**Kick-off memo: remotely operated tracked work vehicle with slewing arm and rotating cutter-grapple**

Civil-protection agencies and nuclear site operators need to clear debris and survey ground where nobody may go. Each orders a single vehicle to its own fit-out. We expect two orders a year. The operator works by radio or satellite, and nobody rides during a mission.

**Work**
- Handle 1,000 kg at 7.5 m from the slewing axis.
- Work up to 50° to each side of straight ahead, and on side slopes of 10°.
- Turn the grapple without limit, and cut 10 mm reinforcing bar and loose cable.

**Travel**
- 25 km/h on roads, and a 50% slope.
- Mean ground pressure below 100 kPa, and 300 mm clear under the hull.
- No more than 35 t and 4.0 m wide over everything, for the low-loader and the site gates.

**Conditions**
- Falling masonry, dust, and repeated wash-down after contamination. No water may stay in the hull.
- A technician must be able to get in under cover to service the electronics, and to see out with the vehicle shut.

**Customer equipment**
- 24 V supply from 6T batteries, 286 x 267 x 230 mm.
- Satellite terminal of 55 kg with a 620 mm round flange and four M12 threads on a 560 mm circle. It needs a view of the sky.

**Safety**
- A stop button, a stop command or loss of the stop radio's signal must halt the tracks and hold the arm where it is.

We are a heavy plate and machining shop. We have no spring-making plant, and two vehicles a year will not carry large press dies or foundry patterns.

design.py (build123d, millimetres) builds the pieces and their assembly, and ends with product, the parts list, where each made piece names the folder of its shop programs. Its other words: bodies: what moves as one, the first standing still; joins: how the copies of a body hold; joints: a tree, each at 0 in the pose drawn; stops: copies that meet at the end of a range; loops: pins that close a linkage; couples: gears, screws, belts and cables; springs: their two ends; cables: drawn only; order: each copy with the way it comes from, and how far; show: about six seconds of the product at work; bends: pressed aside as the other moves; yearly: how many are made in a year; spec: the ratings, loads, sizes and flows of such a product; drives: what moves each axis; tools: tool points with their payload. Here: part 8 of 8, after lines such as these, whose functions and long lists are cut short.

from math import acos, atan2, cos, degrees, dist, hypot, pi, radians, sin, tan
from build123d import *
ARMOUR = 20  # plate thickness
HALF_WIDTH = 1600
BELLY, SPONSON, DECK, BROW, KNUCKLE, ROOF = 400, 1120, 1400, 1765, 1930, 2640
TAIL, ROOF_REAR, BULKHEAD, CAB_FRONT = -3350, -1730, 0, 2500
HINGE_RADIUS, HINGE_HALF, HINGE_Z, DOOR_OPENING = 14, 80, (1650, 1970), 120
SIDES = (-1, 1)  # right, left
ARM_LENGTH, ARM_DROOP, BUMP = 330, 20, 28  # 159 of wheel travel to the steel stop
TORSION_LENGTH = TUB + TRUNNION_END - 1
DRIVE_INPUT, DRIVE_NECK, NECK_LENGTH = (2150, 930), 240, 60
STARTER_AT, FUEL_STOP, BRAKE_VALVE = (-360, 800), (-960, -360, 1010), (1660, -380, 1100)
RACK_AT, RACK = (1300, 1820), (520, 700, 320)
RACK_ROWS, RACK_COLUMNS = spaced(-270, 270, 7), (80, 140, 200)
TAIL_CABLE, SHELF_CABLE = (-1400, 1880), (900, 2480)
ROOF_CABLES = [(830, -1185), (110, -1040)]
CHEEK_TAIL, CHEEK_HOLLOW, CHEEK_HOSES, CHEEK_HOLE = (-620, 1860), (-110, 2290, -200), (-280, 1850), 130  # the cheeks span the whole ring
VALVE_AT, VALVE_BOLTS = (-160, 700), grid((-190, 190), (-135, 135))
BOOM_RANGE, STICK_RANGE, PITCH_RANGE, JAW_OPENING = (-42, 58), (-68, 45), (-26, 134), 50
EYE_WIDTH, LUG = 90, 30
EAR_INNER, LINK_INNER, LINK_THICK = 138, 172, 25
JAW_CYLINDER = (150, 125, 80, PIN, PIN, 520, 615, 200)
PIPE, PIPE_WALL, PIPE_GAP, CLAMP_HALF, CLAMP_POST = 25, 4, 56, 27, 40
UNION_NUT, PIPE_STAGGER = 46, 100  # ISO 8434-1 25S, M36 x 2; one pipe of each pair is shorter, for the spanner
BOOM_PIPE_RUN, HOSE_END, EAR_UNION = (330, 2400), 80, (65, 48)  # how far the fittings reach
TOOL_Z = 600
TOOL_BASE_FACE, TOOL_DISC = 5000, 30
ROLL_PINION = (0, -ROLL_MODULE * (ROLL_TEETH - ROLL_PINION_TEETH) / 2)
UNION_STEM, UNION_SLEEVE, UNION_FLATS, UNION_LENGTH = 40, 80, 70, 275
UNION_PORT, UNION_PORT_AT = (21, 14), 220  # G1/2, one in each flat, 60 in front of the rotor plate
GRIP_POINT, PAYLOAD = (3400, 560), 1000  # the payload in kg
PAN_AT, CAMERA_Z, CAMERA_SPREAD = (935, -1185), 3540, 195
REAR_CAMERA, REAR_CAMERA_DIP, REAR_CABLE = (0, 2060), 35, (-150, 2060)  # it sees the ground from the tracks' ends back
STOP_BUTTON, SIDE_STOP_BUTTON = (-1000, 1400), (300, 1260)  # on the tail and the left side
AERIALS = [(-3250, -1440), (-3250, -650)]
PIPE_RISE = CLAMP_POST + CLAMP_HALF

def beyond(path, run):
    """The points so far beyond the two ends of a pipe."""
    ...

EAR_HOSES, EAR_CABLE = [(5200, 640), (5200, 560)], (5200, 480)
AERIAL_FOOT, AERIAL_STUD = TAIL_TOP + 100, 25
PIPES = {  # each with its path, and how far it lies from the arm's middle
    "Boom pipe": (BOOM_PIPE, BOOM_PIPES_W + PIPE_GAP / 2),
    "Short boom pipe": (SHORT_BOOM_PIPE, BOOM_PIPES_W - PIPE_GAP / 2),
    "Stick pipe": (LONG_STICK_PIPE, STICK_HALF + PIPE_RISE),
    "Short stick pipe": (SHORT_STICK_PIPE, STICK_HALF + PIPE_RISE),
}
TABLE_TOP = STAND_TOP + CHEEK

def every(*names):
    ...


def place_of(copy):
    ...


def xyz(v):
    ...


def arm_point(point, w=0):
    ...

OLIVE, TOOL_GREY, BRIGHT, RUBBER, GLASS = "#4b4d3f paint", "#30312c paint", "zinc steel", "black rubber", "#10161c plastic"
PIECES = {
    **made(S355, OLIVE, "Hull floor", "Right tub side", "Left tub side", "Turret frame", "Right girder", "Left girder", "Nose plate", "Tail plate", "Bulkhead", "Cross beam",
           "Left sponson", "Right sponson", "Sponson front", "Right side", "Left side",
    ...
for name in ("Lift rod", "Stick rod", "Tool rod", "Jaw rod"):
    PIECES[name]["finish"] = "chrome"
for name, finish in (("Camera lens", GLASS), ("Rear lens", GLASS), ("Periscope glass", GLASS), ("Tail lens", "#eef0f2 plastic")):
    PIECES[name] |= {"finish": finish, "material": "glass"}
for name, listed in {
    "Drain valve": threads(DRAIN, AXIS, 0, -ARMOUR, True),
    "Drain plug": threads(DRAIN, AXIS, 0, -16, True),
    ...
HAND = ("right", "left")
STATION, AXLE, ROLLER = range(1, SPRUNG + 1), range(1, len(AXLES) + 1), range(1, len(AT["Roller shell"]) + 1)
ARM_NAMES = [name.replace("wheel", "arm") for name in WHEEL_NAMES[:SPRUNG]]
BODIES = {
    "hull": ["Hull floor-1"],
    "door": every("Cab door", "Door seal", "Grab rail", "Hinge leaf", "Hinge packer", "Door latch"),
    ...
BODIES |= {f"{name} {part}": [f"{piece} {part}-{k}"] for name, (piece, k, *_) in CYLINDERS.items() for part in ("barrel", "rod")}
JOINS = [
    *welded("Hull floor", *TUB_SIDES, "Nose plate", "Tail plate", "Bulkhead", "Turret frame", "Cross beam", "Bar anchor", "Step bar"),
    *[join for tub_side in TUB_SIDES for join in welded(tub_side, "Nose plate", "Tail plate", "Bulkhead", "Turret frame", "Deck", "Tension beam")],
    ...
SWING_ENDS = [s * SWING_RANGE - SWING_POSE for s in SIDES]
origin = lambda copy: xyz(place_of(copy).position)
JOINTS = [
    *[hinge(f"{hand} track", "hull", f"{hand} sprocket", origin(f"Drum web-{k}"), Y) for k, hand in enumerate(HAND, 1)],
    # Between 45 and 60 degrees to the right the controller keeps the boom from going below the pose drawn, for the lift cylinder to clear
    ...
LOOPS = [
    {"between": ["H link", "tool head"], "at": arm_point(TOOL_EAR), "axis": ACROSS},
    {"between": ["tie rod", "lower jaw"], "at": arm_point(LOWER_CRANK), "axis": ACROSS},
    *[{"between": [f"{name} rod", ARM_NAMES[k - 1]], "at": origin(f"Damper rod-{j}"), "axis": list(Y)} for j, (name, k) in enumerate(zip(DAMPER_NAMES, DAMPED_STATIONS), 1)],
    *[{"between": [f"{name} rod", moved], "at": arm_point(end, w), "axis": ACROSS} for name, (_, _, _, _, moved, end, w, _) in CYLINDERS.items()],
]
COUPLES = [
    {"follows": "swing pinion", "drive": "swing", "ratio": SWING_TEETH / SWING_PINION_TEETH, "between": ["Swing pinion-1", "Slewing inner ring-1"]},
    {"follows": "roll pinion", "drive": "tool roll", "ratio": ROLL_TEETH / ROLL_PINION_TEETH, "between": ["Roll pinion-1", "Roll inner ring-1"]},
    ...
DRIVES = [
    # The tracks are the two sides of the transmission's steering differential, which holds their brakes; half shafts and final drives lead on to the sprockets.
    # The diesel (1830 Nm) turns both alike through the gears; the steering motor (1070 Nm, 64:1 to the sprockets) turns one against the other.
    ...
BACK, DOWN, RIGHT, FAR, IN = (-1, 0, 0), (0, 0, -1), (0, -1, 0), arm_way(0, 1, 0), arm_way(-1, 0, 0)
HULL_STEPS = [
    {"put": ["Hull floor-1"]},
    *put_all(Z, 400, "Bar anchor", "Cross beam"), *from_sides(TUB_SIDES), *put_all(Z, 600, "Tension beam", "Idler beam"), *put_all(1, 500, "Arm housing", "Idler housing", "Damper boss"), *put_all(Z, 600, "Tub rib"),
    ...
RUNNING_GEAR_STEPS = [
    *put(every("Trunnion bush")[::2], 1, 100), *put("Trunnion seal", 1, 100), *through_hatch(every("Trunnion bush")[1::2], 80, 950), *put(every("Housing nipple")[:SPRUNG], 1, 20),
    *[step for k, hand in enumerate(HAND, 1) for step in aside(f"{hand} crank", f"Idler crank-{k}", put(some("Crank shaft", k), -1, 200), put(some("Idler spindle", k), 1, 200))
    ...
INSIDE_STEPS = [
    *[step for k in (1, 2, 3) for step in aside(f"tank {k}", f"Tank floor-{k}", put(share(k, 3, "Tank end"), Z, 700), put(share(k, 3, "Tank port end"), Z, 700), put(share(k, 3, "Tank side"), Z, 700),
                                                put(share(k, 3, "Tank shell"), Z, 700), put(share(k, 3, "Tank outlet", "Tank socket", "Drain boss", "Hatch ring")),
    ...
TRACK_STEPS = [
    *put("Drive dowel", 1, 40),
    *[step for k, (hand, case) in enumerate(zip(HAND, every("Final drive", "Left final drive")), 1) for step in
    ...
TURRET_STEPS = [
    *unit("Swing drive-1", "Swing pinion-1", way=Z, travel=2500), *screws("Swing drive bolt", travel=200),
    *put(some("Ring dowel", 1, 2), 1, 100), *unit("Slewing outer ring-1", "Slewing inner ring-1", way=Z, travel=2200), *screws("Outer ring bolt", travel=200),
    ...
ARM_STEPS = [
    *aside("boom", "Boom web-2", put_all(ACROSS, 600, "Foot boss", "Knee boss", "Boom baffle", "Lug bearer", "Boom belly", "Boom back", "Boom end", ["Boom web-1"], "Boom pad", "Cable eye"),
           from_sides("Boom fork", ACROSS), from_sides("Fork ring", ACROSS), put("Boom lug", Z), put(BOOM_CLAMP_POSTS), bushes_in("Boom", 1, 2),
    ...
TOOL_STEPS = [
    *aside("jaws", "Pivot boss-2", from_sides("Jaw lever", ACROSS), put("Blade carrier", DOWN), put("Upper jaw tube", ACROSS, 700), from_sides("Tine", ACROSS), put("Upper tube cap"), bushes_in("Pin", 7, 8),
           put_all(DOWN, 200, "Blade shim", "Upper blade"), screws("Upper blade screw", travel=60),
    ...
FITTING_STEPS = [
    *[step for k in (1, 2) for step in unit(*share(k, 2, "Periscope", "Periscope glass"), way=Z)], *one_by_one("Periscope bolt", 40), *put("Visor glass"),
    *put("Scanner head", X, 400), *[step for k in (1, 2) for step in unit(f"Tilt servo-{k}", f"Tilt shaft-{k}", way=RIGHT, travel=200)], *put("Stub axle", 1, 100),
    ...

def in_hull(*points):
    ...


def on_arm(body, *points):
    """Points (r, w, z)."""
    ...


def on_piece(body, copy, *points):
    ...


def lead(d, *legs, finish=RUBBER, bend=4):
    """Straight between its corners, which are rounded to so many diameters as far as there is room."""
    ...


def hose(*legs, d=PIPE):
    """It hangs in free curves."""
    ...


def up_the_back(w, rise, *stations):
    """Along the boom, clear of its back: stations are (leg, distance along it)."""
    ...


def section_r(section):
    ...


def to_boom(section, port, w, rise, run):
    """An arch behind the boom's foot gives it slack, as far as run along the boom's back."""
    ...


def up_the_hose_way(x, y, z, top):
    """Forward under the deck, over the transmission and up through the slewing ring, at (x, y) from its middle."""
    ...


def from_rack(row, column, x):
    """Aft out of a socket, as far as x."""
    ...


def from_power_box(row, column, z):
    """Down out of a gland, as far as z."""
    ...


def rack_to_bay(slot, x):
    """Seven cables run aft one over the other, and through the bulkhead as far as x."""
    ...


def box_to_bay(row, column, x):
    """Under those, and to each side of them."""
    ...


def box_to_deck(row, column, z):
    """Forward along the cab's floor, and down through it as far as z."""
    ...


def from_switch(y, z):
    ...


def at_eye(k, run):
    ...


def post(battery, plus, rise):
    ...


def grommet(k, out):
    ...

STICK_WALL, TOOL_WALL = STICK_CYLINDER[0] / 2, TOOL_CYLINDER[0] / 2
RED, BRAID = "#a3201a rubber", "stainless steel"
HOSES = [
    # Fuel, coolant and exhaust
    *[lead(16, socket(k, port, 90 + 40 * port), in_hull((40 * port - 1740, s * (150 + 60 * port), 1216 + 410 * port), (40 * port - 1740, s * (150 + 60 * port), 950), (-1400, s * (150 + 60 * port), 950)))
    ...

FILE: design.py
# Jaws on the right and rotator on the left: valve, boom pipes, a loop at the elbow, stick pipes, a loop at the wrist
for s, section in zip(SIDES, ("jaws", "roll")):
    for inner, (boom_pipe, stick_pipe) in enumerate((("Boom pipe", "Stick pipe"), ("Short boom pipe", "Short stick pipe"))):
        gap, short, w, pipe_w = PIPE_GAP * (0.5 - inner) * 0.64, PIPE_STAGGER * inner, s * PIPES[boom_pipe][1], s * PIPES[stick_pipe][1]
        (top, bottom), (over, _), (_, under) = (beyond(PIPES[stick_pipe][0], run) for run in (HOSE_END, 195 + short / 4, 340 + short))
        out, (r, z) = s * (240 + gap / 2), EAR_HOSES[inner]
        port_r, port_z, wall = (TOOL_BASE_FACE + 45 + 40 * inner, TOOL_Z + 8 - 16 * inner, 40) if s < 0 else (TOOL_BASE_FACE + 80 + 60 * inner, TOOL_Z + ROLL_PINION[1], 68)
        HOSES += [
            hose(to_boom(section, inner if s < 0 else 1 - inner, w, PIPE_RISE, BOOM_PIPE_RUN[0] + short - HOSE_END)),
            hose(up_the_back(w, PIPE_RISE, (1, BOOM_PIPE_RUN[1] - short + HOSE_END), (1, BOOM_PIPE_RUN[1] + 150)),
                 on_arm("boom", (4440, w + s * 50, 3080), (4780, out + s * gap, 2985), (4990 + gap, out, 2860), (4930 + 2 * gap, out + s * gap / 2, 2650), (4600 - gap, out + s * gap / 2, 2520 + gap)),
                 on_arm("stick", (4660 - gap, out, 2270 - gap), (4880, out - s * 10, 2190 - 2 * gap), (5020, out + s * gap, 2390 + 2 * gap), (over[0], pipe_w, over[1]), (top[0], pipe_w, top[1]))),
            hose(on_arm("stick", (bottom[0], pipe_w, bottom[1]), (under[0], pipe_w, under[1]), (5110 + 2 * gap, out + s * (20 + gap), 1040 + gap)),
                 on_arm("tool head", (5470 - gap, out + s * (20 + gap), 960 - gap), (5560 - 2 * gap, out + s * 20, 780), (5440 - 2 * gap, s * 300, z + 20), (r, s * 335, z), (r, s * (EAR_INNER + LUG + EAR_UNION[0]), z))),
            hose(on_arm("tool head", (r, s * (EAR_INNER + LUG - EAR_UNION[1]), z), (r, s * 62, z), (port_r, s * 125, port_z), (port_r, s * wall, port_z)), d=16),
        ]
# From the ports in the rotary union's flats to the jaw cylinder
UNION_PORTS_R = TOOL_BASE_FACE - UNION_PORT_AT
HOSES += [hose(on_arm("tool frame", (UNION_PORTS_R, s * UNION_FLATS / 2, TOOL_Z), (UNION_PORTS_R, s * 125, TOOL_Z)),
               on_piece("jaw barrel", "Jaw barrel-1", (0, s * 150, 230), (0, s * JAW_CYLINDER[0] / 2, 230)), d=20) for s in SIDES]

HARNESS = [
    # Batteries: two pairs in series, side by side; the master switch; the starter; the power box; the alternator
    *[lead(16, post(a, pole_a, rise), post(b, pole_b, rise)[::-1], finish=finish, bend=3) for a, pole_a, b, pole_b, rise, finish in ((1, 1, 2, 0, 50, RUBBER), (3, 1, 4, 0, 50, RUBBER), (1, 0, 3, 0, 90, RUBBER), (2, 1, 4, 1, 125, RED))],
    lead(20, post(4, 1, 70), from_switch(-60, 1437)[::-1], finish=RED, bend=3),
    lead(20, from_switch(0, 1400), in_hull((-130, -940, 1400), (-420, -600, STARTER_AT[1]), (-420, STARTER_AT[0] - 70, STARTER_AT[1])), finish=RED, bend=3),
    lead(20, post(3, 0, 70), in_hull((-745, -960, 1437), (-620, -600, STARTER_AT[1]), (-620, STARTER_AT[0] - 70, STARTER_AT[1])), bend=3),
    lead(16, box_to_bay(1, 1, -400), post(3, 0, 160)[::-1], bend=3),
    lead(16, box_to_bay(1, 2, -150), in_hull((-150, -1100, 1455)), from_switch(60, 1455)[::-1], finish=RED, bend=3),
    *[lead(16, box_to_bay(0, 2 - pole, -820), in_hull((-1170 - 80 * pole, -700, 860), (-1170 - 80 * pole, -480, 860)), finish=finish) for pole, finish in enumerate((RUBBER, RED))],
    lead(14, from_power_box(2, 5, RACK_AT[1]), from_rack(3, 2, 900)[::-1]),
    # From the stop contactors: brake and clutch release, fuel shut-off, and the servos' supply, whose cable also holds the stop radio's two channels
    lead(8, box_to_deck(1, 5, 1160), in_hull((1150, -600, 1160), (1400, *BRAKE_VALVE[1:]), BRAKE_VALVE), finish=RED),
    lead(8, box_to_bay(0, 0, -200), in_hull((-300, -760, 1535), (FUEL_STOP[0], -700, FUEL_STOP[2]), FUEL_STOP), finish=RED),
    lead(12, from_power_box(2, 4, RACK_AT[1] + RACK_ROWS[2]), from_rack(2, 2, 900)[::-1], finish=RED),
    lead(6, rack_to_bay(0, -250), in_hull((-250, 900, 1960)), on_piece("hull", "Return filter-1", (0, 0, 194), (0, 0, 130))),  # clogging, level, temperature
    # Engine, transmission, swing drive and final drives
    lead(10, rack_to_bay(6, -700), in_hull((-800, -640, 1559), (-800, -700, 950), (-800, -300, 950))),
    lead(10, from_rack(0, 1, 975), in_hull((985, -905, 1440), (985, -905, 1200), (1150, -300, 1200), (1720, -300, 1200))),
    lead(8, in_hull((1720, 200, 1220), (1640, 200, 1220), (1590, 220, 1220), (1590, 290, 1220))),
    *[lead(8, in_hull((2050, s * 480, 1180), (2050, s * 900, 1180), (2150, s * 975, 1120), (2150, s * 975, DRIVE_INPUT[1] + DRIVE_NECK / 2))) for s in SIDES],
    # Supply and bus to each valve driver board, and its loom to the solenoids
    *[lead(12, box_to_deck(k, 3, 1330 - 25 * k), in_hull((480 - 30 * k, 300, 1330 - 25 * k), (480 - 30 * k, 600, 1355)), up_the_hose_way(70 + 25 * k, 25 * k - 30, 1355, 1800 + 30 * k),
           on_arm("turret", (90 + 30 * k, -165, 1800 + 30 * k), (CHEEK_HOSES[0], -165, 1835 + 30 * k), (CHEEK_HOSES[0], -330, 1835 + 30 * k)), grommet(1 + 2 * k, 55 + 30 * k)[::-1]) for k in (0, 1)],
    *[lead(12, grommet(2 + 2 * k, 65 + 25 * k), on_arm("turret", (25 * k - 305, -280, 2045), (25 * k - 305, 280, 2045), (section_r(section), 440, 1960), (section_r(section), VALVE_AT[1] - 170, 1960)))
      for k, section in enumerate(("swing", "jaws"))],
    # The arm's sensor bus and lamp, from one to the next
    lead(12, from_rack(0, 0, 955), in_hull((955, -900, 1280), (520, 300, 1280), (520, 560, 1355)), up_the_hose_way(45, -55, 1355, 1980), on_arm("turret", (-30, -150, 2150), (-30, -275, 2170), (100, -275, 2580)),
         on_piece("turret", "Range scanner-2", (0, 0, -110), (0, 0, 0))),
    lead(10, on_piece("turret", "Range scanner-2", (8, 6, 0), (8, 6, -80)), on_arm("turret", (200, -240, 2750), (40, 0, 2720)), up_the_back(0, 8, (0, 160), (1, 480)), on_arm("boom", (2340, 0, 3720), (2310, -250, 3690)),
         on_piece("boom", "Work lamp-1", (-100, 0, 60), (-40, 0, 60))),
    lead(8, on_piece("boom", "Work lamp-1", (0, 75, 90), (0, 150, 90)), at_eye(1, -75), at_eye(1, 110), on_piece("boom", "Boom camera-1", (-120, 0, 60), (-40, 0, 60))),
    hose(on_piece("boom", "Boom camera-1", (0, 60, 60), (0, 110, 60)), at_eye(2, -300), at_eye(2, -130), at_eye(3, 75), on_arm("boom", (4345, -235, 2865), (4560, -215, 2450)),
         on_arm("stick", (4700, -210, 2130), (4450, -180, 2130)), on_piece("stick", "Range scanner-1", (0, 0, -90), (0, 0, 0)), d=10),
    # On through the stick's duct and a loop at the wrist to the roll encoder, and from its slip ring to the jaw cylinder's sensor
    lead(8, on_piece("stick", "Range scanner-1", (-8, 6, 0), (-8, 6, -60)), on_arm("stick", (4650, -180, 2170), (4900, -155, 2310), (5180, -158, 2410), (5345, -158, 2470), (5345, -30, 2470)),
         on_piece("stick", "Stick duct-1", (0, 7, 600), (0, 7, -540)), on_arm("stick", (5470, -165, 1260), (5200, -145, 1270), (5180, -330, 1100)),
         on_arm("tool head", (5470, -330, 1000), (5640, -330, 780), (5460, -295, 480), (EAR_CABLE[0], -260, EAR_CABLE[1]), (EAR_CABLE[0], -105, EAR_CABLE[1]),
                (TOOL_BASE_FACE + 215, -40, TOOL_Z - 30), (TOOL_BASE_FACE + 215, 0, TOOL_Z), (TOOL_BASE_FACE + 160, 0, TOOL_Z)), bend=8),
    hose(on_arm("tool frame", (UNION_PORTS_R, 0, TOOL_Z - UNION_SLEEVE / 2), (UNION_PORTS_R, 0, TOOL_Z - 110)), on_piece("jaw barrel", "Jaw barrel-1", (130, 0, 240), (JAW_CYLINDER[0] / 2, 0, 240)), d=6),
    # Stroke sensors
    *[lead(6, on_piece("turret", "Range scanner-2", (-8, 4 * s, 0), (-8, 4 * s, -60)), on_arm("turret", (560, -290, 2400), (600, -250, 2120), *([(600, -190, 1990), (600, 190, 1990)] if s > 0 else [(600, -260, 1970)])),
           on_piece(f"{hand} lift barrel", f"Lift barrel-{k}", (-150, 0, 140), (-64, 0, 140))) for k, (s, hand) in enumerate(zip(SIDES, HAND), 1)],
    lead(6, on_piece("boom", "Work lamp-1", (0, 75, 60), (0, 260, 60)), on_arm("boom", (2750, -230, 3590)), on_piece("stick barrel", "Stick barrel-1", (0, -200, 290), (0, -STICK_WALL, 290))),
    hose(on_piece("stick", "Range scanner-1", (8, 6, 0), (8, 6, -70)), on_arm("stick", (4650, -170, 2150), (4900, -145, 2290), (5180, -145, 2390), (5340, -145, 2560)), on_piece("tool barrel", "Tool barrel-1", (0, -140, 330), (0, -TOOL_WALL, 330)), d=6),
    # Roof: pan and tilt unit with its cameras, scanner heads and their servos, cone scanner, satellite terminal, beacon
    lead(12, from_rack(5, 2, 830), in_hull((830, -1185, 2400), (830, -1185, 2900), (*PAN_AT, 3080), (*PAN_AT, TABLE_TOP))),
    *[lead(8, on_piece("camera pan", "Pan housing-1", (-90, s * 50, -70), (-220, s * 50, -70)), on_piece("camera tilt", f"Camera-{k}", (0, 0, -230), (0, 0, -140))) for k, s in enumerate(SIDES, 1)],
    *[lead(8, start, on_piece("hull", f"Tilt servo-{k}", *way), bend=4) for k, start, way in (
        (1, from_rack(4, 2, 790) + in_hull((812, -1195, 2400), (812, -1195, 2800)), [(-640, -150, -100), (-640, -100, 40), (-78, 0, 40)]),
        (2, from_rack(5, 0, 885) + in_hull((885, -900, 2470), (885, -600, 2470), (720, -500, 2520), (720, -460, 2900)), [(-250, 0, 40), (-78, 0, 40)]))],
    lead(10, from_rack(6, 2, 880), in_hull((846, -1172, 2400), (846, -1172, 2800)), on_piece("scanner 1", "Scanner head-1", (-260, -120, 0), (-230, 0, 0), (-140, 0, 0))),
    lead(10, from_rack(6, 0, 930), in_hull((905, -900, 2490), (905, -560, 2490), (720, -285, 2520), (720, -285, 2800)), on_piece("scanner 2", "Scanner head-2", (-260, 0, 0), (-140, 0, 0))),
    lead(8, on_piece("scanner 2", "Scanner head-2", (-135, 36, 0), (-220, 60, 0)), on_piece("hull", "Cone scanner-1", (-160, 0, -165), (-160, 0, -70), (0, 0, -70), (0, 0, 0))),
    lead(14, from_rack(4, 0, 800), in_hull((800, -900, 2350), (*ROOF_CABLES[1], 2400), (*ROOF_CABLES[1], 2900)), on_piece("hull", "Radome-1", (0, 0, -180), (0, 0, -60))),
    lead(6, from_rack(4, 1, 760), in_hull((760, -960, 2310)), on_piece("hull", "Beacon-1", (0, 0, -200), (0, 0, -25))),
    # Headlamps and indicators
    *[lead(7, from_power_box(2, 2 + j, DECK + 10 + 14 * j), in_hull((1650, -990, DECK + 10 + 14 * j), (2200, -1400 + 14 * j - 7, 1700), (2528, -1400 + 14 * j - 7, 1700), (2528, -1400 + 14 * j - 7, 1800)),
           on_piece("hull", f"{lamp}-1", (0, -50, -75), (0, 0, -75), (0, 0, -22)), bend=3) for j, lamp in enumerate(("Indicator", "Headlamp"))],
    *[lead(7, box_to_deck(j, 4, 1250 - 15 * j), in_hull((1000, 1200, 1250 - 15 * j), (2373 + 14 * j, 1390, 1250 - 15 * j), (2373 + 14 * j, 1390, 1480)),
           on_piece("hull", f"{lamp}-2", (0, 0, -90), (0, 0, -22))) for j, lamp in enumerate(("Indicator", "Headlamp"))],

    lead(5, on_piece("hull", "Headlamp-2", (0, 0, -22), (0, 0, -50), (0, -140, -50)), on_piece("hull", "Marker lamp-1", (-70, 0, -22), (-35, 0, -22))),
    lead(8, rack_to_bay(5, -300), in_hull((-2900, -560, 1700), (TAIL + ARMOUR + 190, -560, 1700))),  # fan valve and thermostat
    # Tail and rear cameras and aerials, under the heat shield; the two stop buttons, whose two channels hold the safety relay in the power box
    lead(8, rack_to_bay(1, -300), in_hull((-1500, -1400, 1845), (-3180, -1400, 1845), (-3280, *TAIL_CABLE), (-3450, *TAIL_CABLE)), on_piece("hull", "Tail camera-1", (0, 0, -100), (0, 0, 0))),
    lead(8, rack_to_bay(4, -300), in_hull((-3190, -720, 1790), (-3190, -720, REAR_CABLE[1]), (-3190, *REAR_CABLE), (TAIL - 45, *REAR_CABLE), (TAIL - 45, REAR_CAMERA[0] - 38, REAR_CAMERA[1]))),
    *[lead(8, rack_to_bay(2 + k, -300), in_hull((-2300, -1000 + 30 * k, 1820), (x, y, 1820), (x, y, AERIAL_FOOT - AERIAL_STUD))) for k, (x, y) in enumerate(AERIALS)],
    lead(8, box_to_bay(1, 0, -600), in_hull((-3000, *STOP_BUTTON), (TAIL + 25, *STOP_BUTTON)), finish=RED),
    lead(8, box_to_deck(0, 5, 1215), in_hull((900, 1200, 1215), (SIDE_STOP_BUTTON[0], 1200, 1215), (SIDE_STOP_BUTTON[0], 1450, SIDE_STOP_BUTTON[1]), (SIDE_STOP_BUTTON[0], HALF_WIDTH - 25, SIDE_STOP_BUTTON[1])), finish=RED),
]

product = {
    "name": "Remotely operated tracked work vehicle with arm and cutter-grapple",
    "yearly": 2,
    "pieces": PIECES,
    "bodies": BODIES,
    "joins": JOINS,
    "joints": JOINTS,
    "stops": [*[{"joint": ARM_NAMES[k - 1], "at": BUMP, "between": [f"Road arm-{k}", f"Bump stop-{k}"]} for k in STATION],
              *[{"joint": "swing", "at": end, "between": ["Stop lug-1", stop]} for end, stop in zip(SWING_ENDS, every("Swing stop"))],
              {"joint": "door", "at": DOOR_OPENING, "between": ["Hinge leaf-1", "Door hinge-1"]}],
    "bends": [[f"Bump buffer-{k}", f"Road arm-{k}"] for k in STATION],
    "springs": [{"copy": bar, "from": ["hull", origin(bar)], "to": [arm, xyz((place_of(bar) * Pos(0, 0, TORSION_LENGTH)).position)]} for bar, arm in zip(every("Torsion bar"), ARM_NAMES)],
    "loops": LOOPS,
    "couples": COUPLES,
    "drives": DRIVES,
    "tools": [{"on": "Tine-1", "at": arm_point(GRIP_POINT), "payload_kg": PAYLOAD}],
    # Rails. Four 6T batteries (24 V, 240 Ah) behind the master switch.
    #   24 V starter, 800 A cranking: straight from the switch and back, 3.5 m of 120 mm2, which loses 0.4 V. The engine's controller works its solenoid.
    #   24 V main, fused 300 A, 70 mm2: from the switch and the 200 A alternator to the power box, which fuses the rails below.
    #   24 V control, 55 A, fused 80 A, 16 mm2: the rack's own 25 A, and through its fused outputs the satellite terminal (10.5 A), scanners (6 A), the five cameras (2.5 A),
    #     work lamp (3 A), beacon (1 A), fan valve (1 A), the controllers of engine and transmission (5 A), and the encoders and sensors (1 A).
    #   24 V lamps, 8 A, fused 15 A: headlamps, indicators and marker lamp from the power box.
    #   Behind the two stop contactors, on the red cables and those to the boards:
    #     24 V valves, 2 x 10 A: two valve driver boards, each regulating 8 currents of up to 1 A, for the twelve spool solenoids, the pilot shut-off and the swing brake.
    #     24 V tracks, 3 A: the transmission's release valve (2 A) and the engine's fuel shut-off (1 A), wired direct, past every controller.
    #     24 V servos, 13 A, fused 20 A: through the rack's terminals to the servos (2 x 4 A, 5 A), each with its own driver, brake and encoder.
    #   5 V, under 0.1 A: made on each board. CAN links the rack with the boards, engine, transmission, speed pick-ups, filter, the swing and roll encoders and the five stroke sensors.
    # Either stop button, the stop radio or the loss of its signal drops the contactors, as does a broken wire: the fuel is shut off, the clutches open,
    # the spring brakes hold tracks, swing, roll and servos, the spools centre and the holding valves lock the arm. The fan is hydraulic.
    "cables": HOSES + HARNESS,
    "order": HULL_STEPS + RUNNING_GEAR_STEPS + INSIDE_STEPS + TRACK_STEPS + TURRET_STEPS + ARM_STEPS + TOOL_STEPS + FITTING_STEPS,
    "show": [
        {"move": {"boom": 24, "right track": 240, "left track": 240, "camera pan": 25}, "seconds": 1.2},
        {"move": {"stick": 30, "tool pitch": 60, "jaws": JAW_OPENING, "swing": 50, "tool roll": 90, "camera tilt": 20, "scanner tilt 1": 25, "scanner tilt 2": 25}, "seconds": 1.8},
        {"move": {"boom": 12, "scanner tilt 1": -15, "scanner tilt 2": -15}, "seconds": 0.9},
        {"move": {"jaws": 0}, "seconds": 0.7},
        {"move": {"boom": 34, "stick": -20, "tool pitch": 20, "swing": -15, "tool roll": 0, "camera pan": -30, "camera tilt": -10}, "seconds": 1.8},
    ],
    "spec": {"grams": 30_000_000, "volts": 24, "loads": [{"on": "Tine-1", "newtons": 9.81 * PAYLOAD, "way": list(DOWN), "at": arm_point(GRIP_POINT)}]},
}
